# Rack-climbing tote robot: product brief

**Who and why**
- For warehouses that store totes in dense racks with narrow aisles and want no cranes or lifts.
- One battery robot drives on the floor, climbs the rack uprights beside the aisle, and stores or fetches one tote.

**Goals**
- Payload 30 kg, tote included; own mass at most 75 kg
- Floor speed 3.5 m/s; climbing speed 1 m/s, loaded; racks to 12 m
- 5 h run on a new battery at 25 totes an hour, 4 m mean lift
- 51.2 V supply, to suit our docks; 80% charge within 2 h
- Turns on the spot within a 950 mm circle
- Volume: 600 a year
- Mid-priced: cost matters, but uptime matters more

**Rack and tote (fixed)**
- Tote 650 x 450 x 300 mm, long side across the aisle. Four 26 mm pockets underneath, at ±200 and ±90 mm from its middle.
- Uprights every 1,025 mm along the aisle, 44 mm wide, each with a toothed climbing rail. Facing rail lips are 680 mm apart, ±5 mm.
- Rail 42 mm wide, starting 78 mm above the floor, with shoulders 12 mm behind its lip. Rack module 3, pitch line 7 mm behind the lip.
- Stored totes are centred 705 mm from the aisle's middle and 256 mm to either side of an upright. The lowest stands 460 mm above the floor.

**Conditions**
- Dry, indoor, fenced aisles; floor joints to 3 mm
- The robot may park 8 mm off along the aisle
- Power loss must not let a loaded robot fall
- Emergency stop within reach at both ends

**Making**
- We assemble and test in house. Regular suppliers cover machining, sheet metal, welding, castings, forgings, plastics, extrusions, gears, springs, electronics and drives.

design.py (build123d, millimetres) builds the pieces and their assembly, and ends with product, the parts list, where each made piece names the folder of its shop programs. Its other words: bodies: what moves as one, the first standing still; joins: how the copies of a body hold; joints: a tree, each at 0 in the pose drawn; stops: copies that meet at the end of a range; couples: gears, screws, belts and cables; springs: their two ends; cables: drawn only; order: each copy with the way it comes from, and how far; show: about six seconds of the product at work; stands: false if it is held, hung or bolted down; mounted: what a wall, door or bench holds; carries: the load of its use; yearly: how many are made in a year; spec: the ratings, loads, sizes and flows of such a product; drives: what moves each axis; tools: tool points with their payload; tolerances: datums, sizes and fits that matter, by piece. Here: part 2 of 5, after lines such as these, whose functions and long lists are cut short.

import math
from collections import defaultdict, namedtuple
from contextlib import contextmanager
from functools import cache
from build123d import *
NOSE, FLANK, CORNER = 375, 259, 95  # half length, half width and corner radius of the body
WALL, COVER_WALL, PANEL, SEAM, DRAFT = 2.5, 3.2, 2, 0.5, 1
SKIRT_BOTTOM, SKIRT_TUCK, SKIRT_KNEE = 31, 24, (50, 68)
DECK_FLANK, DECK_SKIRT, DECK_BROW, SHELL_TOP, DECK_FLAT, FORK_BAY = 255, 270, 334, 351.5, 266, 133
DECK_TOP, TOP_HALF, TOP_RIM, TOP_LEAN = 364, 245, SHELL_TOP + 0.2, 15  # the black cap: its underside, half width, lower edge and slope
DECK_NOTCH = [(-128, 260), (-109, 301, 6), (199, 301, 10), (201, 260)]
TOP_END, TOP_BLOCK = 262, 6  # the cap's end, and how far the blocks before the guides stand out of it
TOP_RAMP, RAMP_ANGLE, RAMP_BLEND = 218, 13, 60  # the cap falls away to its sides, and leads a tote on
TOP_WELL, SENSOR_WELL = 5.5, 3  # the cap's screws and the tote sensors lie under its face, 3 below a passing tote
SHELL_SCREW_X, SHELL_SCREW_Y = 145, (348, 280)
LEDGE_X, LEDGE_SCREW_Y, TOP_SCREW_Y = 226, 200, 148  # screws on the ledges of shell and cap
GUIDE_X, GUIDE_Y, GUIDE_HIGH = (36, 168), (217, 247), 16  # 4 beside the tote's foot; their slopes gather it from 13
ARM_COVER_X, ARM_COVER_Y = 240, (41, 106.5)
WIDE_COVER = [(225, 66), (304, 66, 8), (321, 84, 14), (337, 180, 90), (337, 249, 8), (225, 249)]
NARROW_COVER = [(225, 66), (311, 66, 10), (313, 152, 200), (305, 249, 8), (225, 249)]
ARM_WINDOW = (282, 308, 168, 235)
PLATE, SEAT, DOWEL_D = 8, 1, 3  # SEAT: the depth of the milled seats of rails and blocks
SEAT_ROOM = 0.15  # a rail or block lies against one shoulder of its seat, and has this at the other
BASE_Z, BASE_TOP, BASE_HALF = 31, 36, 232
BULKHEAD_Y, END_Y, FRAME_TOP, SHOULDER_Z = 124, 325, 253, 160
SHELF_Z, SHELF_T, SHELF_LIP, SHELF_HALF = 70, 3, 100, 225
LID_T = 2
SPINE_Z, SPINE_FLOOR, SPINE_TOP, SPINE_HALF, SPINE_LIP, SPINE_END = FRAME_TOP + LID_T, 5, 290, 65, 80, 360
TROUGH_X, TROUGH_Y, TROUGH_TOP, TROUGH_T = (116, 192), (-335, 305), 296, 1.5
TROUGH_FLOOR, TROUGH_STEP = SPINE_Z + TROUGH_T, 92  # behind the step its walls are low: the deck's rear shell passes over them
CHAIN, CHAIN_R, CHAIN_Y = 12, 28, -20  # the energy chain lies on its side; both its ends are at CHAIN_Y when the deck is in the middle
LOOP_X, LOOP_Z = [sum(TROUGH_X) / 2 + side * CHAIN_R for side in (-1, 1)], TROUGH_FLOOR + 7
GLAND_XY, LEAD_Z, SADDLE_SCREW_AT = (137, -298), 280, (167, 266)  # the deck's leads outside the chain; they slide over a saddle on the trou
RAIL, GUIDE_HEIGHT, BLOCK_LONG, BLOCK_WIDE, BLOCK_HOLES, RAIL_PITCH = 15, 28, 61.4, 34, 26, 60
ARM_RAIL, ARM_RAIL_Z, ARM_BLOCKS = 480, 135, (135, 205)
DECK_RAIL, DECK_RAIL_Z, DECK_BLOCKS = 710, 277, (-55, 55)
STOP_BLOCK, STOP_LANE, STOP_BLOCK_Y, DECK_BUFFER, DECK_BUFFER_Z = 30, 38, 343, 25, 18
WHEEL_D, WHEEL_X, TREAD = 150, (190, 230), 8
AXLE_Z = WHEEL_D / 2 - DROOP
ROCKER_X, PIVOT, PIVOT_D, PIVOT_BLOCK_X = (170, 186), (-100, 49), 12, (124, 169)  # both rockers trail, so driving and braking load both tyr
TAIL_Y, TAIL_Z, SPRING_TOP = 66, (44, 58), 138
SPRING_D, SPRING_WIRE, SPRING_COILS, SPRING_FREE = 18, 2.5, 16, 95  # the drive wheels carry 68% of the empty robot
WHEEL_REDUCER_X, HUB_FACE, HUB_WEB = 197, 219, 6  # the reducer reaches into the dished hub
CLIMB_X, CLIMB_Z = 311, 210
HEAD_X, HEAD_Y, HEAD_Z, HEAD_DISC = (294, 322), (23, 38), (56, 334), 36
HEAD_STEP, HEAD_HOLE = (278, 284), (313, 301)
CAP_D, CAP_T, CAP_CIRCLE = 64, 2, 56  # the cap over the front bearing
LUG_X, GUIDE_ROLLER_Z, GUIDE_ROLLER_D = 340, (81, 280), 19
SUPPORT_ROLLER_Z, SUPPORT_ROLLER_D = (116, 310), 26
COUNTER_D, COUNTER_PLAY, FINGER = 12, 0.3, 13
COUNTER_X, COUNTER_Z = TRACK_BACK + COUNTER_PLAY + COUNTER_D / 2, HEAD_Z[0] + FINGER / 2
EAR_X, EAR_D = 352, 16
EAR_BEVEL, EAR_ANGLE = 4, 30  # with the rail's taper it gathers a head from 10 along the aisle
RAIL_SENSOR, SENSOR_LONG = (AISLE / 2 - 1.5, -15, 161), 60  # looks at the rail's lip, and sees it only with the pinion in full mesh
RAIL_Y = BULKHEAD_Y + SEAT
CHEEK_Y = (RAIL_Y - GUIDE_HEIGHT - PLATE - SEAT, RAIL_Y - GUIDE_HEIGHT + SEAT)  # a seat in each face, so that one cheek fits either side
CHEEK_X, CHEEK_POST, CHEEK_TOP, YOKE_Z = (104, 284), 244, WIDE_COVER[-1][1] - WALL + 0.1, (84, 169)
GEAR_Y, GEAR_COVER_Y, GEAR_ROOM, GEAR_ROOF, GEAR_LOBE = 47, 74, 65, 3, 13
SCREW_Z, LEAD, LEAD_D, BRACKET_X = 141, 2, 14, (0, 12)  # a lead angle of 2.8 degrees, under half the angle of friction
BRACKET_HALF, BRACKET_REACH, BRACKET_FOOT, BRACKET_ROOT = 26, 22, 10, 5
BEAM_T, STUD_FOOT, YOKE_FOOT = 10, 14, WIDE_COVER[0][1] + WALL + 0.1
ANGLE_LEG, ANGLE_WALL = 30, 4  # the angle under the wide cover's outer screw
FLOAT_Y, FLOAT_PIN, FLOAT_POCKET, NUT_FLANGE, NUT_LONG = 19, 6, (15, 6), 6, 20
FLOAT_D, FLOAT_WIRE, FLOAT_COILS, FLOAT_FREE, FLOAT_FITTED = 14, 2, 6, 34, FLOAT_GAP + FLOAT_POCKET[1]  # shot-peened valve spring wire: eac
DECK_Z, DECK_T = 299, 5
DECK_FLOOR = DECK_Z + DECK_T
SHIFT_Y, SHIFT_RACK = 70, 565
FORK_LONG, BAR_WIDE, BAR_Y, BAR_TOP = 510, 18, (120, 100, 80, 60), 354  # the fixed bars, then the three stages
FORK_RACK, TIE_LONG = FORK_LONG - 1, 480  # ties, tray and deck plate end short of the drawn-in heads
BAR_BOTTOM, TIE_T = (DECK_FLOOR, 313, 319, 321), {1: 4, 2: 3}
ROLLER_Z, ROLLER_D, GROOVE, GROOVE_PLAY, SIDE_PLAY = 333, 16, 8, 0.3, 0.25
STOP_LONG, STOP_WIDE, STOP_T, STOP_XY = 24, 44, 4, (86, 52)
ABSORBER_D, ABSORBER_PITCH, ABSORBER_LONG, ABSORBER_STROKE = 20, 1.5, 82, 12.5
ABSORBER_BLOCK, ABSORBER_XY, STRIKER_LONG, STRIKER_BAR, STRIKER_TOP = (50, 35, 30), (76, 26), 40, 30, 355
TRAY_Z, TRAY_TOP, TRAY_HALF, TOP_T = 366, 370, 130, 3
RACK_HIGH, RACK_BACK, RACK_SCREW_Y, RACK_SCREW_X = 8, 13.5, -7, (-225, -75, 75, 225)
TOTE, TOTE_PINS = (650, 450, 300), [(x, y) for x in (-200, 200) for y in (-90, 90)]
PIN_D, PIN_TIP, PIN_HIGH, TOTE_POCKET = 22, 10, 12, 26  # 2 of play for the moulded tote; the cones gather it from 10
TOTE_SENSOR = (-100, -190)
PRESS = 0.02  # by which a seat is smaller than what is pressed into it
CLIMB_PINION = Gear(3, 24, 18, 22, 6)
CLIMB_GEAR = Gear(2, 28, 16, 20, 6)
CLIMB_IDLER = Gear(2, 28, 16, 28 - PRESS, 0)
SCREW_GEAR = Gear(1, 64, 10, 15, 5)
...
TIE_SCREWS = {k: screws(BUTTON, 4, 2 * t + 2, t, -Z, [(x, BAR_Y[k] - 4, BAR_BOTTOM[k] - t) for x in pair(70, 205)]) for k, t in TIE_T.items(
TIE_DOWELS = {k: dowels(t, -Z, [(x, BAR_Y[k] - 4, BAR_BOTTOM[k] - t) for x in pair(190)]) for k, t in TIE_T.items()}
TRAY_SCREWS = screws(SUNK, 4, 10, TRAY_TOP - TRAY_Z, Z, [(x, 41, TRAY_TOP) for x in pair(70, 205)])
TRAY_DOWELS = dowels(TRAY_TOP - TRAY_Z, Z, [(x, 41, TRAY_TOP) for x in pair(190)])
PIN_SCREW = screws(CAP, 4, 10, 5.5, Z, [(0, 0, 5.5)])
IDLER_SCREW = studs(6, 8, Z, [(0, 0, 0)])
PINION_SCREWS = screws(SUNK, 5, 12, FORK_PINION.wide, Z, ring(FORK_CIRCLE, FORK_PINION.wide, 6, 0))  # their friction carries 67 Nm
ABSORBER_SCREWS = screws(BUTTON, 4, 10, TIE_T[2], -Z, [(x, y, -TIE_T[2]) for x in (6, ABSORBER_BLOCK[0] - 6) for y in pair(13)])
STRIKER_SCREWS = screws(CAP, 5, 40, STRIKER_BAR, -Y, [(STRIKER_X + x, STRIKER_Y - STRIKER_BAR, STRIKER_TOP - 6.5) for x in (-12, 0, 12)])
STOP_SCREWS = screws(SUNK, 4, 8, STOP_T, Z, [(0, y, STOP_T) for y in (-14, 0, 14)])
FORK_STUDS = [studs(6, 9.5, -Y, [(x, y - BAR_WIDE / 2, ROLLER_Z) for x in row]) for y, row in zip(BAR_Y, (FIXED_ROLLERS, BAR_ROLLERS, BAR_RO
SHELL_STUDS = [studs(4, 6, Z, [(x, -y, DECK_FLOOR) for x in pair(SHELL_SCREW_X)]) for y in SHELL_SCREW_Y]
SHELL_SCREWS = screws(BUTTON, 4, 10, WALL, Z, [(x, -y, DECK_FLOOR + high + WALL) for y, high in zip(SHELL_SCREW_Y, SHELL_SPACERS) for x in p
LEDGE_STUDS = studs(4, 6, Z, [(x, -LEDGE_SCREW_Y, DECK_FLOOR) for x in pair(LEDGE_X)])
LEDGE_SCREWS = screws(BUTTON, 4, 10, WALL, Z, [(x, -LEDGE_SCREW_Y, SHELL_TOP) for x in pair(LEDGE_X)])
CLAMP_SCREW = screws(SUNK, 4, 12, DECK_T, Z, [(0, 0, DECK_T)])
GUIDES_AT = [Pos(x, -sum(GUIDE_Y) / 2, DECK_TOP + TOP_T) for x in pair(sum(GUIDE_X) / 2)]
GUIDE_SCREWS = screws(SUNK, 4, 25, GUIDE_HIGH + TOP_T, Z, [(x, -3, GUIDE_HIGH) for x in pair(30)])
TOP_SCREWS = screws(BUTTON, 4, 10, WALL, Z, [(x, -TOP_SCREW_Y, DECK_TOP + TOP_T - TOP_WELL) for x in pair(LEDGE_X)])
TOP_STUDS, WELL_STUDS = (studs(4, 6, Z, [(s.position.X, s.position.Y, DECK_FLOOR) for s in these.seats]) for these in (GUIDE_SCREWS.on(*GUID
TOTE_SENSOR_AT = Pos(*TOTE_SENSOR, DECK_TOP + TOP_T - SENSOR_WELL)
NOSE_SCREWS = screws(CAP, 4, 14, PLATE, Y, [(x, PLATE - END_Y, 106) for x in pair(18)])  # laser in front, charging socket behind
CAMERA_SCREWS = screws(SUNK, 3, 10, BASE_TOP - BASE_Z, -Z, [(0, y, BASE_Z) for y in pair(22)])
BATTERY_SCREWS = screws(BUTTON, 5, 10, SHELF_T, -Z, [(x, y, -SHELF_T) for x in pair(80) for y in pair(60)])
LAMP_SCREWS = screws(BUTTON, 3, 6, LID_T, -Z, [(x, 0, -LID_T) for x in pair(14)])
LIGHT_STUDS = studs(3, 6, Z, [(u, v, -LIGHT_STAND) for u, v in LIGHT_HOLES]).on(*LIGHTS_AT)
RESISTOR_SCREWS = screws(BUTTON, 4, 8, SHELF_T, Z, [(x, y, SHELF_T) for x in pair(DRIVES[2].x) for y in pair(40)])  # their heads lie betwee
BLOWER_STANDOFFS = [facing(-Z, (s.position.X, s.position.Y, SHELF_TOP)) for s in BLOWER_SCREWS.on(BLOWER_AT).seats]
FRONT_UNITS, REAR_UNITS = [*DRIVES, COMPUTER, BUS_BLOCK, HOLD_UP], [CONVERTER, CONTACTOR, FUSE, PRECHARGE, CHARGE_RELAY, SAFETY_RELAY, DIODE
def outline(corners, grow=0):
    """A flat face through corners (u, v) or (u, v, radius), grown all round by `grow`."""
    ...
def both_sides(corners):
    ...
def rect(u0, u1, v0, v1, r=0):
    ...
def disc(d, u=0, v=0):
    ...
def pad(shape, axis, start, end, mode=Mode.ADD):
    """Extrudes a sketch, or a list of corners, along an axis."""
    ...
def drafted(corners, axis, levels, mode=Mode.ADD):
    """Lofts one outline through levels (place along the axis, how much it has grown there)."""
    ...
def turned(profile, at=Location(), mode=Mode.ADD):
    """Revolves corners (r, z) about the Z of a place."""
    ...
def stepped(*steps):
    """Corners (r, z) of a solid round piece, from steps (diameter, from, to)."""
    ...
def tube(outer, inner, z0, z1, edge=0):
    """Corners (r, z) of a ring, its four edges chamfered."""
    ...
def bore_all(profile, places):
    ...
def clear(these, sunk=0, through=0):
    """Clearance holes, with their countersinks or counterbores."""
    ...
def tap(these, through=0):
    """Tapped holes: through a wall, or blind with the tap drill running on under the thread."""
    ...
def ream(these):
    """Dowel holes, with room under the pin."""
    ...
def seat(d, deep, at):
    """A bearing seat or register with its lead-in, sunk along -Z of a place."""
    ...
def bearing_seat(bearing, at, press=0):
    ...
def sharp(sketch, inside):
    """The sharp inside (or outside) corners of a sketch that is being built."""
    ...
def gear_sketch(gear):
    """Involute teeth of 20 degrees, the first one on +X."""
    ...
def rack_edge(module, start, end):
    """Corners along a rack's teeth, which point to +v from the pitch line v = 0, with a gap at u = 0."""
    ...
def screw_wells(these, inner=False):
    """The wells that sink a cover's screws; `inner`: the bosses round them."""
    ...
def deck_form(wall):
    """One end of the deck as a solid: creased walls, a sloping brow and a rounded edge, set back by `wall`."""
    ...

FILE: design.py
def make_deck_shell():
    with BuildPart() as part:
        add(deck_form(0))
        add(deck_form(WALL), mode=CUT)
        pad([(-NOSE - 5, DECK_SKIRT), (-FORK_BAY - 2, DECK_SKIRT), (-FORK_BAY, SHELL_TOP + 1), (0, SHELL_TOP + 1), (0, 200), (-NOSE - 5, 200)], X, -280, 280, CUT)
        pad(DECK_NOTCH, Y, -NOSE - 1, 20 - NOSE, CUT)  # passes the spine, its rails and the cable trough
        for opening in (rect(*pair(LEDGE_X - 12), 8 - TOP_END, 0, 6), *(disc(11, x, -TOP_SCREW_Y) for x in pair(LEDGE_X))):
            pad(opening, Z, SHELL_TOP - 6, SHELL_TOP + 1, CUT)
        clear(LEDGE_SCREWS)
        clear(SHELL_SCREWS)
    return part.part


@cache
def deck_top_form(wall):
    """The black cap on a deck shell as a solid, with its ramps, its wells and a block before each tote guide, set back by `wall`."""
    top, lean, run = DECK_TOP + TOP_T, math.tan(math.radians(TOP_LEAN)), 45
    levels = [(z, (top - z) * lean - wall) for z in (SHELL_TOP - 5, top - wall)]
    ramps = both_sides([(TOP_RAMP + run, DECK_Z), (TOP_RAMP + run, top - run * math.tan(math.radians(RAMP_ANGLE))), (TOP_RAMP, top, RAMP_BLEND)])
    with BuildPart() as part:
        drafted(both_sides([(TOP_HALF, -TOP_END, 14), (TOP_HALF, -60)]), Z, [levels[0], (top + 5, -5 * lean - wall)])
        pad(outline(ramps, -wall), Y, -NOSE, 0, KEEP)
        flanks = part.faces().filter_by(lambda f: abs(f.normal_at().Z) < 0.5 and f.center().Y < -70)
        fillet(flanks.edges().filter_by(lambda e: e.bounding_box().min.Z > SHELL_TOP), 4 - wall)
        for side in (-1, 1):
            drafted(rect(*sorted(side * x for x in GUIDE_X), -TOP_END - TOP_BLOCK, -GUIDE_Y[0], 5), Z, levels)
        screw_wells(TOP_SCREWS, inner=bool(wall))
        turned([(0, -wall), (9 + wall, -wall), (9.3 + wall, SENSOR_WELL + 1), (0, SENSOR_WELL + 1)], TOTE_SENSOR_AT, CUT)
    return part.part


def make_deck_top():
    with BuildPart() as part:
        add(deck_top_form(0))
        add(deck_top_form(TOP_T), mode=CUT)
        pad([(-280, TOP_RIM), (-FORK_BAY - 0.5, TOP_RIM), (-FORK_BAY, TRAY_TOP), (0, TRAY_TOP), (0, DECK_Z), (-280, DECK_Z)], X, -280, 280, CUT)
        clear(GUIDE_SCREWS.on(*GUIDES_AT))
        clear(TOP_SCREWS)
        pad(disc(12.2, *TOTE_SENSOR), Z, SHELL_TOP, TRAY_TOP, CUT)
    return part.part


GUIDE_HALF, GUIDE_LONG, GUIDE_BEVEL = (GUIDE_Y[1] - GUIDE_Y[0]) / 2, GUIDE_X[1] - GUIDE_X[0], 10
GUIDE_SECTION = [(-GUIDE_HALF, 0), (GUIDE_HALF, 0), (GUIDE_HALF, 6), (GUIDE_HALF - 9, GUIDE_HIGH), (2 - GUIDE_HALF, GUIDE_HIGH), (-GUIDE_HALF, GUIDE_HIGH - 2)]


def make_tote_guide():
    lean = GUIDE_HIGH * math.tan(math.radians(GUIDE_BEVEL))
    with BuildPart() as part:
        pad(GUIDE_SECTION, X, -GUIDE_LONG / 2, GUIDE_LONG / 2)
        pad(both_sides([(GUIDE_LONG / 2, 0), (GUIDE_LONG / 2 - lean, GUIDE_HIGH)]), Y, -20, 20, KEEP)
        clear(GUIDE_SCREWS)
    return part.part


@cache
def arm_cover_form(wide, wall):
    """A blue cover as a solid, set back by `wall`. The narrow one lies on the other cheek, toward -Y."""
    corners, side = (WIDE_COVER, 1) if wide else (NARROW_COVER, -1)
    face, top, bottom = ARM_COVER_Y[1], corners[-1][1], corners[0][1]
    brow = 4 if wide else 13
    with BuildPart() as part:
        levels = [(face - wall, -5 - 0.4 * wall), (face - 5 - 0.4 * wall, -wall), (0, slope(face - 5) - wall)]
        drafted(corners, Y, [(side * y, grow) for y, grow in levels])
        creases = [(-10, bottom - 9), (face - 11, bottom - 9), (face, bottom + 13), (face, top - brow - 2), (face - 11, top + 11), (-10, top + 11)]
        pad(outline([(side * y, z) for y, z in creases], -wall), X, 200, 360, KEEP)
    return part.part


def arm_cover(wide, drilled):
    side, (rim, face) = (1 if wide else -1), ARM_COVER_Y
    with BuildPart() as part:
        add(arm_cover_form(wide, 0))
        add(arm_cover_form(wide, WALL), mode=CUT)
        pad([(x, side * y) for x, y in [(ARM_COVER_X, face + 1), (ARM_COVER_X + 1, rim), (380, rim), (380, face + 1)]], Z, 40, 280, KEEP)
        # open underneath, to straddle the wheel when the arm is drawn in
        pad([(x, side * y, *r) for x, y, *r in [(200, 30), (CHEEK_X[1] - 0.5, 30), (CHEEK_X[1] - 2, CHEEK_Y[1], 5), (200, CHEEK_Y[1])]], Z, 40, 80, CUT)
        if wide:
            drafted(rect(*ARM_WINDOW, 3), Y, [(face - 4, 0.2), (face + 1, 0)], CUT)
            pad([(30, CLIMB_Z - 33), (GEAR_COVER_Y + 6, CLIMB_Z - 30, 5), (GEAR_COVER_Y + 6, CLIMB_Z + 28, 5), (30, CLIMB_Z + 31)], X, 320, 360, CUT)
        if drilled:
            clear(ARM_COVER_SCREWS[wide], through=4)
            clear(FOOT_SCREWS, through=4)
    return part.part


def make_wide_cover(drilled=True):
    return arm_cover(True, drilled)


def make_narrow_cover(drilled=True):
    return arm_cover(False, drilled)


# ================================================================ frame
def make_base_plate():
    edge = BULKHEAD_MID + PLATE + 1
    wheel_bay = [(BASE_HALF, -78, 3), (WHEEL_X[0] - 2, -78, 5), (WHEEL_X[0] - 2, -44, 5), (160, -44, 5), (160, 44, 5), (WHEEL_X[0] - 2, 44, 5), (WHEEL_X[0] - 2, 78, 5), (BASE_HALF, 78, 3)]
    with BuildPart() as part:
        pad(both_sides([(BASE_HALF, -edge, 3), *wheel_bay, (BASE_HALF, edge, 3)]), Z, BASE_Z, BASE_TOP)
        pad(disc(28), Z, BASE_Z, BASE_TOP, CUT)  # the floor camera looks through
        for span in ((-110, -42), (42, 110)):
            pad(rect(-106, 106, *span, 14), Z, BASE_Z, BASE_TOP, CUT)
        ream(BASE_DOWELS.on(*ENDS))
        for these in (BASE_SCREWS.on(*ENDS), PIVOT_SCREWS.on(*PIVOT_BLOCKS_AT), POST_FOOT_SCREW.on(POST_AT).on(*ROCKERS_AT), CAMERA_SCREWS):
            clear(these)
    return part.part


# The rail lies against the upper shoulder, where the outer block pushes it with up to 1,900 N; its screws hold the inner block's smaller push
ARM_RAIL_SEAT = (ARM_RAIL_Z - RAIL / 2 - SEAT_ROOM, ARM_RAIL_Z + RAIL / 2)


def bulkhead_edge(stock=0):
    """Foot and top are milled together with the rail's seat."""
    tucked, flank = SIDE_X - SKIRT_TUCK - SKIRT_SIDE_SCREWS.grip, SIDE_X - COVER_SIDE_SCREWS.grip
    return both_sides([(tucked, BASE_TOP - stock), (tucked, 52), (244, 100), (flank, 138), (flank, SHOULDER_Z, 3), (100, SHOULDER_Z, 8), (100, FRAME_TOP),
                       (SPINE_LIP, FRAME_TOP), (SPINE_LIP, SPINE_Z + stock)])


def make_bulkhead(stock=0):
    span = (-BULKHEAD_Y - PLATE, -BULKHEAD_Y)
    with BuildPart() as part:
        pad(bulkhead_edge(stock), Y, *span)
        pad(rect(-280, 280, *ARM_RAIL_SEAT), Y, -RAIL_Y, -BULKHEAD_Y, CUT)
        for window in (rect(60, 180, 50, 118, 10), rect(-180, -60, 50, 118, 10), rect(-30, 30, 50, 118, 10), rect(-82, 82, 165, 234, 10)):
            pad(window, Y, *span, CUT)
        for these in (BASE_SCREWS, SPINE_SCREWS, LID_SCREWS, COVER_SIDE_SCREWS, SKIRT_SIDE_SCREWS):
            tap(these)
        for these in (SHELF_IN_SCREWS, ARM_RAIL_SCREWS.on(ARM_RAIL_AT), ARM_BUFFERS):
            tap(these, PLATE)
        ream(SPINE_DOWELS)
        ream(BASE_DOWELS)
    return part.part


def make_end_frame():
    span = (-END_Y, PLATE - END_Y)
    with BuildPart() as part:
        pad(both_sides([(208, SHELF_Z + 6, 3), (208, FRAME_TOP, 3), (SPINE_LIP, FRAME_TOP), (SPINE_LIP, SPINE_Z)]), Y, *span)
        pad(both_sides([(56, 116, 5), (68, 102, 5), (178, 102, 10), (178, 236, 10)]), Y, *span, CUT)
        for these in (SPINE_SCREWS, LID_SCREWS):
            tap(these)
        for these in (SHELF_OUT_SCREWS, COVER_STUDS, LIGHT_STUDS):
            tap(these, PLATE)
        clear(NOSE_SCREWS)
    return part.part


def channel(u0, u1, v0, v1, t):
    """Section of a U bent from sheet; the inside radius is 1.5 thicknesses."""
    r = 1.5 * t
    return [(u0, v1), (u0, v0, r + t), (u1, v0, r + t), (u1, v1), (u1 - t, v1), (u1 - t, v0 + t, r), (u0 + t, v0 + t, r), (u0 + t, v1)]


def standoff_places(board):
    return [Pos(board.x + x, board.y + y, SHELF_Z) for x, y in board_holes(board.wide, board.deep)]


def shelf(end, units, board):
    """The floor of a bay; it carries two casters."""
    near, far = BULKHEAD_Y + PLATE, END_Y - PLATE
    with BuildPart() as part:
        pad(channel(*((-far, -near) if end == 0 else (near, far)), SHELF_Z, SHELF_LIP, SHELF_T), X, -SHELF_HALF, SHELF_HALF)
        for these in (SHELF_IN_SCREWS, SHELF_OUT_SCREWS):
            clear(these.on(ENDS[end]))
        for unit in units:
            clear(foot_screws(unit).on(on_shelf(unit)))
        if end:
            clear(BATTERY_SCREWS.on(on_shelf(BATTERY)))
        else:
            clear(RESISTOR_SCREWS.on(RESISTOR_AT))
            bore_all(stepped((7.1, 0, SHELF_T)), BLOWER_STANDOFFS)
        clear(CASTER_SCREWS.on(*CASTERS_AT[end]))
        bore_all(stepped((4.2, 0, SHELF_T)), standoff_places(board))
    return part.part


def make_front_shelf():
    return shelf(0, FRONT_UNITS, CONTROL_BOARD)


def make_rear_shelf():
    return shelf(1, REAR_UNITS, POWER_BOARD)


OVER = Pos(0, 0, FRAME_TOP + SPINE_Z)
LIDS_AT = [(Location(), OVER * Rot(0, 180, 0)), (OVER * Rot(180, 0, 0), HALF_TURN)]  # right and left, of the front and of the rear bay
CLINCH_AT = [facing(-Z, s.position - Z * (TROUGH_T + LID_T)) for s in TROUGH_SCREWS.seats]


def lid(holes):
    """Half the top of a bay. It lies beside the spine, and comes off by itself. holes: (diameter, x, y)."""
    inner, end = SPINE_LIP + 2 * SEAM, -SPINE_END - SEAM
    edge = [(SEAM / 2, 6 - NOSE), (FLANK - 4, 6 - NOSE, CORNER - 4), (FLANK - 4, 4 - BULKHEAD_Y, 3), (inner, 4 - BULKHEAD_Y, 3), (inner, end), (SEAM / 2, end)]
    with BuildPart() as part:
        pad(edge, Z, FRAME_TOP, SPINE_Z)
        clear(LID_SCREWS)
        for hole in holes:
            pad(disc(*hole), Z, FRAME_TOP, SPINE_Z, CUT)
    return part.part


def make_front_lid():
    return lid([(16.5, *GLAND_XY), *((5.4, at.position.X, at.position.Y) for at in CLINCH_AT[:2])])


def make_rear_lid():
    return lid([(5.4, at.position.X, -at.position.Y) for at in CLINCH_AT[2:]])


def make_side_lid():
    """Carries the status lamp in front, and the aerial behind."""
    x, y = -STATUS_LAMP[0], STATUS_LAMP[1]
    return lid([(14, x, y), *((CLEARANCE[LAMP_SCREWS.d], x + s.position.X, y) for s in LAMP_SCREWS.seats)])


SPINE_SECTION = both_sides([(SPINE_LIP, SPINE_Z), (SPINE_LIP, SPINE_Z + LID_T), (SPINE_HALF + SEAT, SPINE_Z + LID_T), (SPINE_HALF + SEAT, SPINE_TOP), (SPINE_HALF - PLATE, SPINE_TOP),
                            (SPINE_HALF - PLATE, SPINE_Z + SPINE_FLOOR + 2), (SPINE_HALF - PLATE - 2, SPINE_Z + SPINE_FLOOR)])
DECK_RAIL_SEAT = (DECK_RAIL_Z - RAIL / 2, SPINE_TOP)


def make_spine():
    with BuildPart() as part:
        pad(SPINE_SECTION, Y, -SPINE_END, SPINE_END)
        for side in (-1, 1):
            pad(rect(side * SPINE_HALF, side * SPINE_LIP, *DECK_RAIL_SEAT), Y, -SPINE_END, SPINE_END, CUT)
        for these in (SPINE_SCREWS.on(*ENDS), BRACKET_SCREWS, SHIFT_REDUCER_SCREWS.on(SHIFT_REDUCER_AT), STOP_BLOCK_SCREWS.on(*STOP_BLOCKS_AT)):
            clear(these)
        pad(disc(SHIFT_REDUCER.pilot, 0, SHIFT_Y), Z, SPINE_Z, SPINE_Z + SPINE_FLOOR, CUT)
        tap(DECK_RAIL_SCREWS.on(DECK_RAIL_AT).on(*ENDS), PLATE)
        ream(SPINE_DOWELS.on(*ENDS))
    return part.part


STOP_BAR = rect(*pair(STOP_BLOCK / 2), 0, STOP_BLOCK)


def make_stop_block():
    with BuildPart() as part:
        pad(STOP_BAR, Y, *pair(STOP_BLOCK / 2))
        tap(STOP_BLOCK_SCREWS)
        tap(BUFFER_STUD)
    return part.part

def make_cable_trough():
    (x0, x1), (y0, y1), t = TROUGH_X, TROUGH_Y, TROUGH_T
    nose = [(y0, TROUGH_TOP), (y0, SPINE_Z, 2.5 * t), (y0 + 10, SPINE_Z), (y0 + 10, SPINE_Z + t), (y0 + t, SPINE_Z + t, 1.5 * t), (y0 + t, TROUGH_TOP)]
    with BuildPart() as part:
        pad(channel(x0, x1, SPINE_Z, TROUGH_TOP, t), Y, y0 + 5, y1)
        pad(rect(TROUGH_STEP, y1 + 9, DECK_SKIRT - 1.5, TROUGH_TOP + 9, 4), X, x0, x1, CUT)
        pad(nose, X, x0 + 5, x1 - 5)
        pad(rect(LOOP_X[1] - 18, x1 + 9, LEAD_Z - 8, TROUGH_TOP + 9, 4), Y, y0, y0 + t, CUT)  # the lead to the fork motor passes here
        bore_all(stepped((16.5, -8, 0)), [GLAND_AT])
        clear(TROUGH_SCREWS)
        clear(ANCHOR_SCREW.on(ANCHOR_AT))
        clear(SADDLE_SCREW)
    return part.part


# ================================================================ floor drive
POST_SLOT = rect(-5, 5, -7, 9, 5)


def make_rocker():
    """Both faces are alike, so that it serves either side."""
    with BuildSketch() as side:
        add(disc(96, 0, AXLE_Z))
        add(disc(24, *PIVOT))
        add(outline([(PIVOT[0], PIVOT[1] - 10), (TAIL_Y + 16, TAIL_Z[0]), (TAIL_Y + 16, TAIL_Z[1]), (0, TAIL_Z[1]), (0, AXLE_Z + 30), (PIVOT[0], PIVOT[1] + 10)]))
        fillet(sharp(side, inside=True), 7)
    with BuildPart() as part:
        pad(side.sketch, X, *ROCKER_X)
        for way, x in zip((-X, X), ROCKER_X):
            seat(WHEEL_REDUCER.pilot, 10, facing(way, (x, 0, AXLE_Z)))
        pad(disc(PIVOT_D, *PIVOT), X, *ROCKER_X, CUT)
        tap(WHEEL_REDUCER_SCREWS.on(WHEEL_REDUCER_AT), ROCKER_X[1] - ROCKER_X[0])
        pad(POST_AT * outline(POST_SLOT), Z, TAIL_Z[0] - BASE_TOP - 2, TAIL_Z[1], CUT)
    return part.part


PIVOT_BLOCK = [(PIVOT[0] + y, z) for y, z in both_sides([(22, BASE_TOP), (22, PIVOT[1] + 7), (15, PIVOT[1] + 14)])]


def make_pivot_block():
    with BuildPart() as part:
        pad(PIVOT_BLOCK, X, *PIVOT_BLOCK_X)
        pad(disc(PIVOT_D + 2, *PIVOT), X, *PIVOT_BLOCK_X, CUT)
        tap(PIVOT_SCREWS)
    return part.part


PIVOT_LONG = ROCKER_X[1] - PIVOT_BLOCK_X[0] + 1.2  # from the head to the clip
PIVOT_PIN = [(0, -2.5), (8.5, -2.5), (9, -2), (9, 0), (6.02, 0), (6.02, 15.5), (5.98, 16), (5.98, PIVOT_LONG), (4.5, PIVOT_LONG), (4.5, PIVOT_LONG + 1.15),
             (5.98, PIVOT_LONG + 1.15), (5.98, PIVOT_LONG + 3.5), (5.2, PIVOT_LONG + 4.5), (0, PIVOT_LONG + 4.5)]
POST_HIGH, POST_STEP = SPRING_TOP - BASE_TOP, 39.9  # the step ends the rocker's swing
SPRING_POST = [(0, 0), (4, 0), (4.5, 0.5), (4.5, POST_STEP), (6, POST_STEP), (6, POST_HIGH - 0.5), (5.5, POST_HIGH), (0, POST_HIGH)]
END_WASHER = tube(26, CLEARANCE[6], 0, 3)
RIM, RIM_Z = WHEEL_D / 2 - TREAD, [x - HUB_FACE for x in WHEEL_X]
WHEEL_HUB = [(10, 0), (RIM - 8, 0), (RIM - 5, -3), (RIM - 5, RIM_Z[0] + 1), (RIM - 4, RIM_Z[0]), (RIM, RIM_Z[0]), (RIM, RIM_Z[1]), (RIM - 5, RIM_Z[1]),
             (RIM - 10, HUB_WEB), (10, HUB_WEB)]
TYRE = [(RIM, RIM_Z[0]), (WHEEL_D / 2, RIM_Z[0], 4), (WHEEL_D / 2, RIM_Z[1], 4), (RIM, RIM_Z[1])]


def round_piece(profile):
    with BuildPart() as part:
        turned(profile)
    return part.part


def make_pivot_pin():
    return round_piece(PIVOT_PIN)


def make_spring_post():
    with BuildPart() as part:
        turned(SPRING_POST)
        tap(POST_FOOT_SCREW)
        tap(END_SCREW.on(Pos(0, 0, POST_HIGH)))
    return part.part


def make_wheel_spring():
    return round_piece(tube(SPRING_D, SPRING_D - 2 * SPRING_WIRE, 0, SPRING_TOP - TAIL_Z[1]))


def make_end_washer():
    return round_piece(END_WASHER)


def make_wheel_hub():
    with BuildPart() as part:
        turned(WHEEL_HUB)
        clear(HUB_SCREWS)
    return part.part


def make_tyre():
    return round_piece(TYRE)


# ================================================================ gears and racks
def gear_bore(gear, low, recess=None, bore=None):
    """Corners (r, z) of the bore with its lead-ins, from the top down; recess: diameter and depth of a counterbore."""
    r, floor = (bore or gear.bore) / 2, gear.wide - (recess[1] if recess else 0)
    mouth = [(recess[0] / 2, gear.wide), (recess[0] / 2, floor)] if recess else []
    return [*mouth, (r + 0.5, floor), (r, floor - 0.5), (r, low + 0.5), (r + 0.5, low)]


def gear_blank(gear, hub=None, recess=None, bore=None):
    """Corners (r, z) of the turned blank; a hub lies below the teeth."""
    tip, low = radius(gear) + gear.module, -hub[1] if hub else 0
    boss = [(hub[0] / 2, low), (hub[0] / 2, 0)] if hub else []
    return [*boss, (tip, 0), (tip, gear.wide), *gear_bore(gear, low, recess, bore)]


def spur_gear(gear, hub=None, recess=None):
    low = -hub[1] if hub else 0
    with BuildPart() as part:
        pad(gear_sketch(gear), Z, 0, gear.wide)
        if hub:
            pad(disc(hub[0]), Z, low, 0)
        turned([(0, gear.wide), *gear_bore(gear, low, recess), (0, low)], mode=CUT)
        if gear.key:
            pad(rect(0, gear.bore / 2 + KEYWAY[gear.key][1], -gear.key / 2, gear.key / 2), Z, low, gear.wide, CUT)
    return part.part


def make_climb_pinion():
    return spur_gear(CLIMB_PINION, PINION_HUB)


def make_climb_gear():
    return spur_gear(CLIMB_GEAR, CLIMB_HUB)


def make_climb_idler():
    return spur_gear(CLIMB_IDLER)


def make_screw_gear():
    return spur_gear(SCREW_GEAR, SCREW_HUB)


def make_screw_pinion():
    return spur_gear(SCREW_PINION)


def make_shift_pinion():
    return spur_gear(SHIFT_PINION, SHIFT_HUB, SHIFT_RECESS)


def make_fork_pinion():
    with BuildPart() as part:
        add(spur_gear(FORK_PINION))
        clear(PINION_SCREWS)
        bore_all(stepped((FORK_LIGHTENING[0], 0, FORK_PINION.wide)), [Pos(at) for at in ring(FORK_LIGHTENING[1], 0, 6, 30)])
    return part.part


def make_fork_idler():
    return spur_gear(FORK_IDLER)


def rack(length, these, double=False):
    """The teeth run out through both ends, each of which lies in a gap."""
    end = length / 2 + math.pi * FORK_IDLER.module
    teeth = rack_edge(FORK_IDLER.module, -end, end)
    back = [(u, 2 * RACK_SCREW_Y - v) for u, v in reversed(teeth)] if double else [(end, -RACK_BACK), (-end, -RACK_BACK)]
    with BuildPart() as part:
        pad(teeth + back, Z, 0, RACK_HIGH)
        pad(rect(-length / 2, length / 2, -2 * RACK_BACK, RACK_BACK), Z, 0, RACK_HIGH, KEEP)
        clear(these)
    return part.part


def make_shift_rack():
    return rack(SHIFT_RACK, SHIFT_RACK_SCREWS)


def make_fork_rack():
    return rack(FORK_RACK, RACK_SCREWS)


def make_double_rack():
    return rack(FORK_RACK, RACK_SCREWS, double=True)


# ================================================================ climbing arm
FRONT_BEARING, MAIN_BEARING, IDLER_BEARING, SCREW_BEARING = (25, 47, 12), (20, 42, 12), (12, 28, 8), (15, 32, 9)  # 6005, 6004, 6001, 6002
SPACER_LONG, PINION_SHOULDER = HEAD_Y[0] - CLIMB_PINION.wide / 2, -CLIMB_PINION.wide / 2 - PINION_HUB[1]
SHAFT_FOOT, BEARING_END, SHAFT_END = -HEAD_Y[0] - FRONT_BEARING[2], HEAD_Y[0] + MAIN_BEARING[2], GEAR_Y + CLIMB_GEAR.wide
# The shaft steps down from its head: each part slides freely up to its own seat, and only the bearings' seats are tight
CLIMB_SHAFT = [(0, SHAFT_FOOT - 2.5), (14.5, SHAFT_FOOT - 2.5), (15, SHAFT_FOOT - 2), (15, SHAFT_FOOT), (12.505, SHAFT_FOOT), (12.505, PINION_SHOULDER - 0.5), (12, PINION_SHOULDER),
               (10.99, PINION_SHOULDER), (10.99, HEAD_Y[0] - 1.5), (10.005, HEAD_Y[0] - 0.5), (10.005, BEARING_END), (9.99, BEARING_END + 0.5),
               (9.99, SHAFT_END - 1), (9.2, SHAFT_END - 0.2), (0, SHAFT_END - 0.2)]
KEY_LONG, KEY_HIGH = 25, 6  # 72 MPa on a flank with the fork out, 150 at the motor's peak
KEYS_AT = [Pos(gear.bore / 2 + KEYWAY[gear.key][0] - KEY_HIGH, 0, top - (gear.wide + hub[1]) / 2)
           for gear, hub, top in ((CLIMB_PINION, PINION_HUB, CLIMB_PINION.wide / 2), (CLIMB_GEAR, CLIMB_HUB, SHAFT_END))]
SHAFT_SPACER = tube(27, CLIMB_PINION.bore + 0.1, 0, SPACER_LONG, 0.4)
STUD_CLIP = GEAR_Y + CLIMB_IDLER.wide + 0.1
STUD_END_AT = facing(-Z, (0, 0, HEAD_Y[0]))  # a screw draws the stud's collar on to the gear plate
IDLER_STUD = [(0, HEAD_Y[0] + 0.2), (STUD_FOOT / 2 - 0.5, HEAD_Y[0] + 0.2), (STUD_FOOT / 2 + 0.015, HEAD_Y[0] + 1.2), (STUD_FOOT / 2 + 0.015, HEAD_Y[1]),
              (11, HEAD_Y[1]), (11, GEAR_Y - 2), (8, GEAR_Y - 2), (8, GEAR_Y), (6.005, GEAR_Y), (6.005, STUD_CLIP),
              (4.5, STUD_CLIP), (4.5, STUD_CLIP + 1.15), (6.005, STUD_CLIP + 1.15), (6.005, STUD_CLIP + 3), (5.2, STUD_CLIP + 4), (0, STUD_CLIP + 4)]


def head_sketch(geared):
    """Side of a climbing head: a stepped post with lugs and bosses for its rollers, the bearing's disc, an ear and a finger."""
    (x0, x1), (z0, z1) = HEAD_X, HEAD_Z
    with BuildSketch() as side:
        add(outline([(x0, z0), (x1, z0), (x1, z1 - 8), (x0 + 14, z1 - 8), (x0 + 14, z1), (x0, z1)]))
        add(outline(rect(HEAD_STEP[0], x0, CLIMB_Z, HEAD_STEP[1])))
        add([outline(rect(x0, LUG_X, low, z + 10)) for low, z in zip((z0, GUIDE_ROLLER_Z[1] - 10), GUIDE_ROLLER_Z)])
        add([outline(rect(x0, SUPPORT_X + 8, z - 8, z + 8, 7)) for z in SUPPORT_ROLLER_Z])
        add(outline(rect(x0, COUNTER_X + FINGER / 2, z0, z0 + FINGER)))
        add([disc(2 * HEAD_DISC, CLIMB_X, CLIMB_Z), disc(EAR_D, EAR_X, CLIMB_Z)])
        if geared:
            add([outline(rect(REDUCER_X, CLIMB_X, CLIMB_Z - HEAD_DISC, CLIMB_Z + HEAD_DISC)), disc(83, REDUCER_X, CLIMB_Z)])
        fillet(sharp(side, inside=True), 4.5)
        fillet(sharp(side, inside=False), 2)
    return side.sketch


def head_plate_features(side):
    """What both plates of a head have; side: 1 for the gear plate, -1 for the head plate."""
    tip, face = EAR_X + EAR_D / 2, side * HEAD_Y[0]
    run = EAR_BEVEL / math.tan(math.radians(EAR_ANGLE))
    pad([(tip - run, face), (tip + run, face), (tip + run, face + side * 2 * EAR_BEVEL)], Z, CLIMB_Z - EAR_D, CLIMB_Z + EAR_D, CUT)
    pad(disc(6.5, *HEAD_HOLE), Y, -HEAD_Y[1], HEAD_Y[1], CUT)
    tap(HEAD_SCREWS)
    ream(HEAD_DOWELS)
    tap(GUIDE_STUDS)
    tap(COUNTER_STUDS[side < 0], HEAD_Y[1] - HEAD_Y[0])


def make_head_plate():
    with BuildPart() as part:
        pad(head_sketch(False), Y, -HEAD_Y[1], -HEAD_Y[0])
        bearing_seat(FRONT_BEARING, facing(Y, (CLIMB_X, -HEAD_Y[0], CLIMB_Z)))
        pad(disc(41, CLIMB_X, CLIMB_Z), Y, -HEAD_Y[1], 0, CUT)
        clear(AXLE_SCREWS, sunk=10)
        tap(CAP_SCREWS.on(CAP_AT))
        head_plate_features(-1)
    return part.part


def make_bearing_cap():
    with BuildPart() as part:
        pad(disc(CAP_D), Z, 0, CAP_T)
        clear(CAP_SCREWS)
    return part.part


def make_gear_plate():
    thick = HEAD_Y[1] - HEAD_Y[0]
    with BuildPart() as part:
        pad(head_sketch(True), Y, *HEAD_Y)
        bearing_seat(MAIN_BEARING, facing(-Y, (CLIMB_X, HEAD_Y[0], CLIMB_Z)))
        seat(CLIMB_REDUCER.pilot, CLIMB_REDUCER.spigot + 0.5, facing(-Y, (REDUCER_X, HEAD_Y[0], CLIMB_Z)))
        for d, x in ((36, CLIMB_X), (STUD_FOOT, IDLER_X), (40, REDUCER_X)):
            pad(disc(d, x, CLIMB_Z), Y, *HEAD_Y, CUT)
        clear(CLIMB_REDUCER_SCREWS.on(CLIMB_REDUCER_AT), sunk=10)
        tap(AXLE_SCREWS, thick)
        tap(GEAR_COVER_SCREWS, thick)
        head_plate_features(1)
    return part.part


def make_gear_cover():
    """Set on liquid gasket. Its lobes shut the counterbores of the reducer's screws, and keep the grease in."""
    with BuildSketch() as rim:
        add([outline(rect(REDUCER_X - HEAD_DISC, CLIMB_X + HEAD_DISC, CLIMB_Z - HEAD_DISC, CLIMB_Z + HEAD_DISC, HEAD_DISC)), disc(EAR_D, EAR_X, CLIMB_Z)])
        fillet(sharp(rim, inside=True), 6.5)
        add([disc(GEAR_LOBE, s.position.X, s.position.Z) for s in CLIMB_REDUCER_SCREWS.on(CLIMB_REDUCER_AT).seats])
        fillet(sharp(rim, inside=True), 10.5)
    with BuildSketch() as room:
        add([disc(GEAR_ROOM, x, CLIMB_Z) for x in (REDUCER_X, IDLER_X, CLIMB_X)])
        fillet(sharp(room, inside=True), 4)
    with BuildPart() as part:
        pad(rim.sketch, Y, HEAD_Y[1], GEAR_COVER_Y)
        pad(room.sketch, Y, HEAD_Y[1], GEAR_COVER_Y - GEAR_ROOF, CUT)
        clear(GEAR_COVER_SCREWS)
    return part.part


def key_sketch():
    """DIN 6885 A key or its seat, seen from above."""
    return rect(-CLIMB_GEAR.key / 2, CLIMB_GEAR.key / 2, -KEY_LONG / 2, KEY_LONG / 2, CLIMB_GEAR.key / 2)


def make_climb_shaft():
    with BuildPart() as part:
        turned(CLIMB_SHAFT)
        add([make_key().moved(at) for at in KEYS_AT], mode=CUT)
        tap(END_SCREW.on(Pos(0, 0, SHAFT_END)))
    return part.part


def make_shaft_spacer():
    return round_piece(SHAFT_SPACER)


def make_idler_stud():
    with BuildPart() as part:
        turned(IDLER_STUD)
        tap(END_SCREW.on(STUD_END_AT))
    return part.part


# The blocks lie against the lower shoulder, which carries the outer one
BLOCK_SEAT_END, BLOCK_SEAT = ARM_BLOCKS[1] + BLOCK_LONG / 2, (ARM_RAIL_Z - BLOCK_WIDE / 2, ARM_RAIL_Z + BLOCK_WIDE / 2 + SEAT_ROOM)


def make_cheek(stock=0):
    """Its two ends are milled square to the blocks' seats. With stock on them, it is the blank."""
    (x0, x1), low = (CHEEK_X[0] - stock, CHEEK_X[1] + stock), ARM_RAIL_Z - 20
    edge = [(x0, low), (CHEEK_POST - 4, low, 10), (CHEEK_POST + 14, YOKE_Z[0], 6), (x1, YOKE_Z[0]), (x1, CHEEK_TOP), (CHEEK_POST, CHEEK_TOP), (CHEEK_POST, SHOULDER_Z, 8), (x0, SHOULDER_Z)]
    with BuildPart() as part:
        pad(edge, Y, *CHEEK_Y)
        for y in () if stock else (CHEEK_Y[0], CHEEK_Y[1] - SEAT):
            pad(rect(0, BLOCK_SEAT_END, *BLOCK_SEAT, 8), Y, y, y + SEAT, CUT)
        pad(rect(CHEEK_POST + 10, CHEEK_X[1] - 10, 172, 228, 8), Y, *CHEEK_Y, CUT)
        pad(disc(11, ARM_BUFFERS.seats[-1].position.X, ARM_BUFFERS.seats[-1].position.Z), Y, *CHEEK_Y, CUT)  # the outer buffer's screw goes in through here
        clear(BLOCK_SCREWS.on(*ARM_BLOCKS_AT))
        for these in (YOKE_SCREWS, BEAM_SCREWS, INNER_COVER_SCREW, NARROW_COVER_SCREW, ANGLE_SCREWS):
            tap(these)
        ream(YOKE_DOWELS)
        ream(BEAM_DOWELS)
    return part.part


def make_cover_angle():
    leg, wall = ANGLE_LEG, ANGLE_WALL
    with BuildPart() as part:
        pad([(0, 0), (leg, 0), (leg, wall), (wall, wall), (wall, leg), (0, leg)], Z, 0, CHEEK_Y[1] - CHEEK_Y[0])
        clear(ANGLE_SCREWS.on(ANGLE_AT.inverse()))
        tap(WIDE_COVER_SCREW.on(ANGLE_AT.inverse()), wall)
    return part.part


def make_yoke():
    span = (CHEEK_X[1], HEAD_X[0])
    with BuildPart() as part:
        pad(rect(-CHEEK_Y[1], CHEEK_Y[1], YOKE_FOOT, YOKE_Z[1], 3), X, *span)
        pad(disc(8, *RAIL_SENSOR[1:]), X, *span, CUT)  # M8 x 1
        for y in pair(FLOAT_Y):
            pad(disc(7.5, y, SCREW_Z), X, *span, CUT)  # the key of the shoulder screws goes in through here
        tap(FOOT_SCREWS)
        clear(YOKE_SCREWS)
        clear(HEAD_SCREWS)
        ream(YOKE_DOWELS)
        ream(HEAD_DOWELS)
    return part.part


def make_nut_beam():
    span = (CHEEK_X[0] - BEAM_T, CHEEK_X[0])
    with BuildPart() as part:
        pad(both_sides([(25, SCREW_Z - 25, 10), (CHEEK_Y[1] + 2, SCREW_Z - 21, 2), (CHEEK_Y[1] + 2, SCREW_Z + 9, 2), (25, SCREW_Z + 25, 10)]), X, *span)
        pad(disc(LEAD_D + 2, 0, SCREW_Z), X, *span, CUT)
        pocket = stepped((FLOAT_POCKET[0], 0, FLOAT_POCKET[1]), (FLOAT_PIN + 0.2, FLOAT_POCKET[1], BEAM_T))
        bore_all(pocket, [facing(X, (span[0], y, SCREW_Z)) for y in pair(FLOAT_Y)])
        clear(BEAM_SCREWS)
        ream(BEAM_DOWELS)
    return part.part


def make_float_spring():
    return round_piece(tube(FLOAT_D, FLOAT_D - 2 * FLOAT_WIRE, 0, FLOAT_FITTED))


# The lead screw lies along Z, which is the robot's X: left-hand thread, gear, bearing, collar, right-hand thread
LEAD_THREAD, LEAD_RELIEF = (22, 100), 11
SCREW_GEAR_X = BRACKET_X[0] - SCREW_HUB[1]
LEAD_CLIP_X, LEAD_COLLAR = SCREW_GEAR_X - SCREW_GEAR.wide - 1.4, BRACKET_X[0] + SCREW_BEARING[2]
LEAD_SCREW = [(0, -LEAD_THREAD[1]), (LEAD_D / 2 - 1.5, -LEAD_THREAD[1]),
              *stepped((LEAD_D, 1.5 - LEAD_THREAD[1], -LEAD_THREAD[0]), (LEAD_RELIEF, -LEAD_THREAD[0], 3 - LEAD_THREAD[0]), (14.98, 3 - LEAD_THREAD[0], LEAD_CLIP_X),
                       (12, LEAD_CLIP_X, LEAD_CLIP_X + 1.35), (14.98, LEAD_CLIP_X + 1.35, BRACKET_X[0] - 0.5), (15.01, BRACKET_X[0], LEAD_COLLAR),
                       (20, LEAD_COLLAR, LEAD_THREAD[0] - 3), (LEAD_RELIEF, LEAD_THREAD[0] - 3, LEAD_THREAD[0]), (LEAD_D, LEAD_THREAD[0], LEAD_THREAD[1] - 1.5))[1:-1],
              (LEAD_D / 2 - 1.5, LEAD_THREAD[1]), (0, LEAD_THREAD[1])]
SCREW_KEY = rect(*pair(SCREW_GEAR.key / 2), SCREW_GEAR_X - SCREW_GEAR.wide + 1, SCREW_GEAR_X + 1, SCREW_GEAR.key / 2)
SCREW_KEY_FLOOR = SCREW_GEAR.bore / 2 + KEYWAY[SCREW_GEAR.key][0] - SCREW_GEAR.key


def make_lead_screw():
    with BuildPart() as part:
        turned(LEAD_SCREW)
        add(make_screw_key(), mode=CUT)
    return part.part


BRACKET_EDGE = both_sides([(BRACKET_HALF, SCREW_Z - 22, 14), (BRACKET_HALF, SPINE_Z)])


def make_screw_bracket():
    thick, under = BRACKET_X[1] - BRACKET_X[0], SPINE_Z - BRACKET_FOOT
    with BuildPart() as part:
        pad(BRACKET_EDGE, X, *BRACKET_X)
        pad(rect(BRACKET_X[0] - BRACKET_REACH, BRACKET_X[1] + BRACKET_REACH, under, SPINE_Z), Y, *pair(BRACKET_HALF))
        fillet(part.edges().filter_by(Axis.Y).filter_by_position(Axis.Z, under - 1, under + 1).sort_by(Axis.X)[1:3], BRACKET_ROOT)
        bearing_seat(SCREW_BEARING, facing(-X, (BRACKET_X[0], 0, SCREW_Z)), PRESS)
        pad(disc(27, 0, SCREW_Z), X, *BRACKET_X, CUT)
        seat(ARM_SERVO.pilot, 20, facing(X, (BRACKET_X[1], 0, ARM_MOTOR_Z)))
        tap(ARM_MOTOR_SCREWS.on(ARM_MOTOR_AT), thick)
        tap(RETAINER_SCREWS, thick)
        tap(BRACKET_SCREWS, BRACKET_FOOT)
    return part.part


ARM_MOTOR_SCREWS = servo_screws(ARM_SERVO)


# ================================================================ deck and fork
def make_deck_plate():
    half, end = DECK_FLANK - 9, SHELL_SCREW_Y[0] + 12
    side = [(half, -end, 80), (half, -FORK_BAY - 5, 3), (TIE_LONG / 2, -FORK_BAY + 1, 3), (TIE_LONG / 2, FORK_BAY - 1, 3), (half, FORK_BAY + 5, 3), (half, end, 80)]
    windows = [rect(*sides, 14) for sides in ((-215, -120, -92, 92), (-82, -44, -20, 92))] + [rect(60, 86, -92, 20, 12)]
    windows += [rect(120, 215, y0, y1, 14) for y0, y1 in ((-92, CHAIN_Y - 17), (CHAIN_Y + 17, 92))]  # the bridge between them carries the chain's towing arm
    windows += [rect(x0, x1, y0, y1, 14) for x0, x1 in ((-205, -162), (-128, -48), (-4, 128)) for y0, y1 in ((-326, -266), (266, 326))]
    windows += [rect(*sides, 14) for sides in ((162, 205, 266, 326), (-205, -48, -222, -146), (-205, -48, 146, 222), (-4, 205, 146, 222))]
    windows += [rect(54, 212, -225, -155, 3), rect(162, 210, -326, -234, 8), disc(14, 0, FORK_PINION_Y)]  # for the fork motor, its cables and the end screw of its shaft
    with BuildPart() as part:
        pad(both_sides(side), Z, DECK_Z, DECK_FLOOR)
        for window in windows:
            pad(window, Z, DECK_Z, DECK_FLOOR, CUT)
        for these in (CARRIAGE_SCREWS.on(*ENDS), FIXED_BAR_SCREWS.on(*ENDS), WORM_SCREWS.on(WORM_AT), CLAMP_SCREW.on(CLAMP_AT), STOP_BLOCK_SCREWS.on(*DECK_STOPS_AT)):
            clear(these)
        for these in (*SHELL_STUDS, LEDGE_STUDS, TOP_STUDS, WELL_STUDS, STOP_SCREWS.on(STOP_AT)):
            tap(these.on(*ENDS), DECK_T)
        tap(SHIFT_RACK_SCREWS.on(SHIFT_RACK_AT), DECK_T)
        ream(FIXED_BAR_DOWELS.on(*ENDS))
    return part.part


def make_stop_plate():
    with BuildPart() as part:
        pad(rect(*pair(STOP_LONG / 2), *pair(STOP_WIDE / 2), 2), Z, 0, STOP_T)
        clear(STOP_SCREWS)
    return part.part

ABSORBER_BAR = rect(*pair(ABSORBER_BLOCK[1] / 2), 0, ABSORBER_BLOCK[2])
STRIKER = rect(STRIKER_Y - STRIKER_BAR, STRIKER_Y, STRIKER_TOP - STRIKER_BAR, STRIKER_TOP)


def make_absorber_block():
    with BuildPart() as part:
        pad(ABSORBER_BAR, X, 0, ABSORBER_BLOCK[0])
        pad(disc(ABSORBER_D, 0, ABSORBER_BLOCK[2] / 2), X, 0, ABSORBER_BLOCK[0], CUT)  # M20 x 1.5
        tap(ABSORBER_SCREWS)
    return part.part


def make_striker():
    with BuildPart() as part:
        pad(STRIKER, X, STRIKER_X - STRIKER_LONG / 2, STRIKER_X + STRIKER_LONG / 2)
        clear(STRIKER_SCREWS)
    return part.part


# The fork pinion's shaft stands with its flange on the worm wheel's hollow shaft, and an end screw draws it down
FORK_PINION_Z = WORM_HUB[1] + FORK_FLANGE[1]
SHAFT_R, PILOT_END = FORK_PINION.bore / 2 - 0.01, FORK_PINION_Z + FORK_PINION.wide - 0.5
PINION_SHAFT = [(0, WORM_HUB[0] + 0.2), (SHAFT_R - 0.8, WORM_HUB[0] + 0.2), (SHAFT_R, WORM_HUB[0] + 1), (SHAFT_R, WORM_HUB[1]), (FORK_FLANGE[0] / 2, WORM_HUB[1]),
                (FORK_FLANGE[0] / 2, FORK_PINION_Z), (SHAFT_R, FORK_PINION_Z), (SHAFT_R, PILOT_END - 0.5), (SHAFT_R - 0.5, PILOT_END), (0, PILOT_END)]
SHAFT_FOOT_AT = facing(-Z, (0, 0, WORM_HUB[0]))
FORK_KEY = rect(*pair(WORM_KEY / 2), WORM_HUB[1] - 1.5 - KEY_LONG, WORM_HUB[1] - 1.5, WORM_KEY / 2)  # 56 MPa on a flank, 134 at the motor's peak
FORK_KEY_FLOOR = FORK_PINION.bore / 2 + KEYWAY[WORM_KEY][0] - WORM_KEY


def make_pinion_shaft():
    with BuildPart() as part:
        turned(PINION_SHAFT)
        add(make_fork_key(), mode=CUT)
        tap(END_SCREW.on(SHAFT_FOOT_AT))
        tap(PINION_SCREWS.on(Pos(0, 0, FORK_PINION_Z)), FORK_FLANGE[1])
    return part.part


def make_carriage():
    """Reaches under both fixed bars, and takes the fork's moment from them."""
    span, end = (CARRIAGE_X, CARRIAGE_X + PLATE), BAR_Y[0] + BAR_WIDE / 2
    with BuildPart() as part:
        pad(both_sides([(end, DECK_Z), (end, DECK_RAIL_Z + 4, 4), (78, DECK_RAIL_Z - 19, 4)]), X, *span)
        clear(BLOCK_SCREWS.on(*DECK_BLOCKS_AT))
        tap(CARRIAGE_SCREWS)
    return part.part


FIXED_BAR = rect(BAR_Y[0] - BAR_WIDE / 2, BAR_Y[0] + BAR_WIDE / 2, DECK_FLOOR, BAR_TOP)


def make_fixed_bar():
    """One beam right across the deck: with the fork out, each of the two carries 115 Nm."""
    with BuildPart() as part:
        pad(FIXED_BAR, X, -FORK_LONG / 2, FORK_LONG / 2)
        tap(FORK_STUDS[0], BAR_WIDE)
        tap(FIXED_BAR_SCREWS)
        ream(FIXED_BAR_DOWELS)
        tap(RACK_SCREWS.on(RACKS_AT[0]))
    return part.part


def bar_section(stage):
    """Extruded side bar of a stage, with the track for the rollers of the stage before it."""
    inner, outer, low = BAR_Y[stage] - BAR_WIDE / 2, BAR_Y[stage] + BAR_WIDE / 2, BAR_BOTTOM[stage]
    below, above = (ROLLER_Z + half for half in pair((ROLLER_D + GROOVE_PLAY) / 2))
    track = [(outer, low), (outer, below), (outer - GROOVE, below), (outer - GROOVE, above), (outer, above), (outer, BAR_TOP)]
    if stage < 3:
        return [*track, (inner, BAR_TOP), (inner, low)]
    return [*track, (inner, BAR_TOP), (inner, TRAY_Z), (inner - 15, TRAY_Z), (inner - 15, TRAY_Z - 7), (STRIKER_Y, TRAY_Z - 7), (STRIKER_Y, above + 1), (inner + 5, above - 4), (inner + 5, low)]


IDLER_AT = {stage: Pos(0, BAR_Y[stage], BAR_TOP) for stage in (1, 2)}


def fork_bar(stage):
    with BuildPart() as part:
        pad(bar_section(stage), X, -FORK_LONG / 2, FORK_LONG / 2)
        tap(RACK_SCREWS.on(RACKS_AT[stage]))
        if stage < 3:
            tap(FORK_STUDS[stage], BAR_WIDE - GROOVE)
            tap(TIE_SCREWS[stage])
            ream(TIE_DOWELS[stage])
            tap(IDLER_SCREW.on(IDLER_AT[stage]))
        else:
            tap(TRAY_SCREWS, 7)
            tap(STRIKER_SCREWS)
            ream(TRAY_DOWELS)
    return part.part


def make_outer_bar():
    return fork_bar(1)


def make_middle_bar():
    return fork_bar(2)


def make_inner_bar():
    return fork_bar(3)


TIE_WINDOWS = {1: ((-170, -85), (-55, 55), (85, 170)), 2: ((-215, -150), (-55, 55), (150, 215))}


def tie_plate(stage):
    half, top, thick = BAR_Y[stage] + BAR_WIDE / 2 - 2, BAR_BOTTOM[stage], TIE_T[stage]
    with BuildPart() as part:
        pad(rect(*pair(TIE_LONG / 2), -half, half, 3), Z, top - thick, top)
        for x0, x1 in TIE_WINDOWS[stage]:
            pad(rect(x0, x1, 24 - half, half - 24, 20), Z, top - thick, top, CUT)
        clear(TIE_SCREWS[stage].on(*ENDS))
        ream(TIE_DOWELS[stage].on(*ENDS))
        if stage == 1:
            tap(STOP_SCREWS.on(LUG_AT).on(*ENDS), thick)
        else:
            clear(ABSORBER_SCREWS.on(ABSORBER_BLOCK_AT).on(*ENDS))
    return part.part


def make_outer_tie():
    return tie_plate(1)


def make_middle_tie():
    return tie_plate(2)


PINS_AT = [Pos(x, y, TRAY_TOP) for x, y in TOTE_PINS]
TOTE_PIN = [(CLEARANCE[4] / 2, 0), (PIN_D / 2, 0), (PIN_D / 2, 5), (PIN_TIP / 2, PIN_HIGH), (4, PIN_HIGH), (4, PIN_SCREW.grip), (CLEARANCE[4] / 2, PIN_SCREW.grip)]


def make_tray():
    with BuildPart() as part:
        pad(rect(*pair(TIE_LONG / 2), -TRAY_HALF, TRAY_HALF, 12), Z, TRAY_Z, TRAY_TOP)
        clear(TRAY_SCREWS.on(*ENDS))
        ream(TRAY_DOWELS.on(*ENDS))
        tap(PIN_SCREW.on(*PINS_AT), TRAY_TOP - TRAY_Z + 1.5)
    return part.part


def make_tote_pin():
    return round_piece(TOTE_PIN)


# ================================================================ boards
def bare_board(wide, deep, holes):
    with BuildPart() as part:
        pad(rect(-wide / 2, wide / 2, -deep / 2, deep / 2), Z, 0, BOARD_T)
        for at in holes:
            pad(disc(3.2, *at), Z, 0, BOARD_T, CUT)
    return part.part


def make_control_board():
    return bare_board(CONTROL_BOARD.wide, CONTROL_BOARD.deep, board_holes(CONTROL_BOARD.wide, CONTROL_BOARD.deep))


def make_power_board():
    return bare_board(POWER_BOARD.wide, POWER_BOARD.deep, board_holes(POWER_BOARD.wide, POWER_BOARD.deep))


def make_light_board():
    return bare_board(*LIGHT_BOARD, LIGHT_HOLES)


# ================================================================ bought parts, drawn to their outer sizes
def hexagon(across):
    return [p[:2] for p in ring(across / math.cos(math.pi / 6), 0, 6, 0)]


@cache
def make_screw(kind, d, length):
    shank, key = [(0, -length), (0.4 * d, -length), (d / 2, 0.1 * d - length)], {3: 2.5, 4: 3, 5: 4, 6: 5}[d]
    if kind == CAP:
        head, top = [(d / 2, 0), (CAP_HEAD[d] / 2, 0), (CAP_HEAD[d] / 2, 0.9 * d), (CAP_HEAD[d] / 2 - 0.1 * d, d)], d
    elif kind == BUTTON:
        head, top, key = [(d / 2, 0), (BUTTON_HEAD[d] / 2, 0), (BUTTON_HEAD[d] / 2, 0.08 * d), (0.43 * BUTTON_HEAD[d], 0.28 * d), (0.42 * d, 0.55 * d)], 0.55 * d, 0.62 * d
    else:
        head, top, key = [(d / 2, -0.62 * d), (1.12 * d, 0)], 0, 0.62 * d
    with BuildPart() as part:
        turned([*shank, *head, (0, top)])
        pad(hexagon(key), Z, top - 0.45 * d, top, CUT)
    return part.part


def make_shoulder_screw(d, long, thread, head, high):
    """The shoulder's end bears on z = 0."""
    with BuildPart() as part:
        turned(stepped((thread.d, -thread.length, 0), (d - 0.02, 0, long), (head, long, long + high)))
        pad(hexagon(d / 2), Z, long + high - 2.5, long + high, CUT)
    return part.part


def make_dowel(length):
    r = DOWEL_D / 2
    return round_piece([(0, 0), (r - 0.15, 0), (r, 0.5), (r, length - 0.5), (r - 0.15, length), (0, length)])


def make_nut(d, across, high):
    with BuildPart() as part:
        pad(hexagon(across), Z, 0, high)
        pad(disc(d), Z, 0, high, CUT)
    return part.part


def make_spacer(d, across, high, stud):
    """Hexagon spacer, male and female."""
    with BuildPart() as part:
        pad(hexagon(across), Z, 0, high)
        pad(disc(d), Z, -stud, 0)
        pad(disc(d), Z, high - min(10, high - 2), high, CUT)
    return part.part


def make_clip(groove, outer, thick):
    with BuildPart() as part:
        turned(tube(outer, groove, 0, thick))
        pad(rect(0, outer, *pair(0.425 * groove)), Z, 0, thick, CUT)
    return part.part


def make_key():
    with BuildPart() as part:
        pad(key_sketch(), X, 0, KEY_HIGH)
    return part.part


def make_inner_ring(bore, outer, wide):
    return round_piece(tube(bore + 0.32 * (outer - bore), bore, 0, wide))
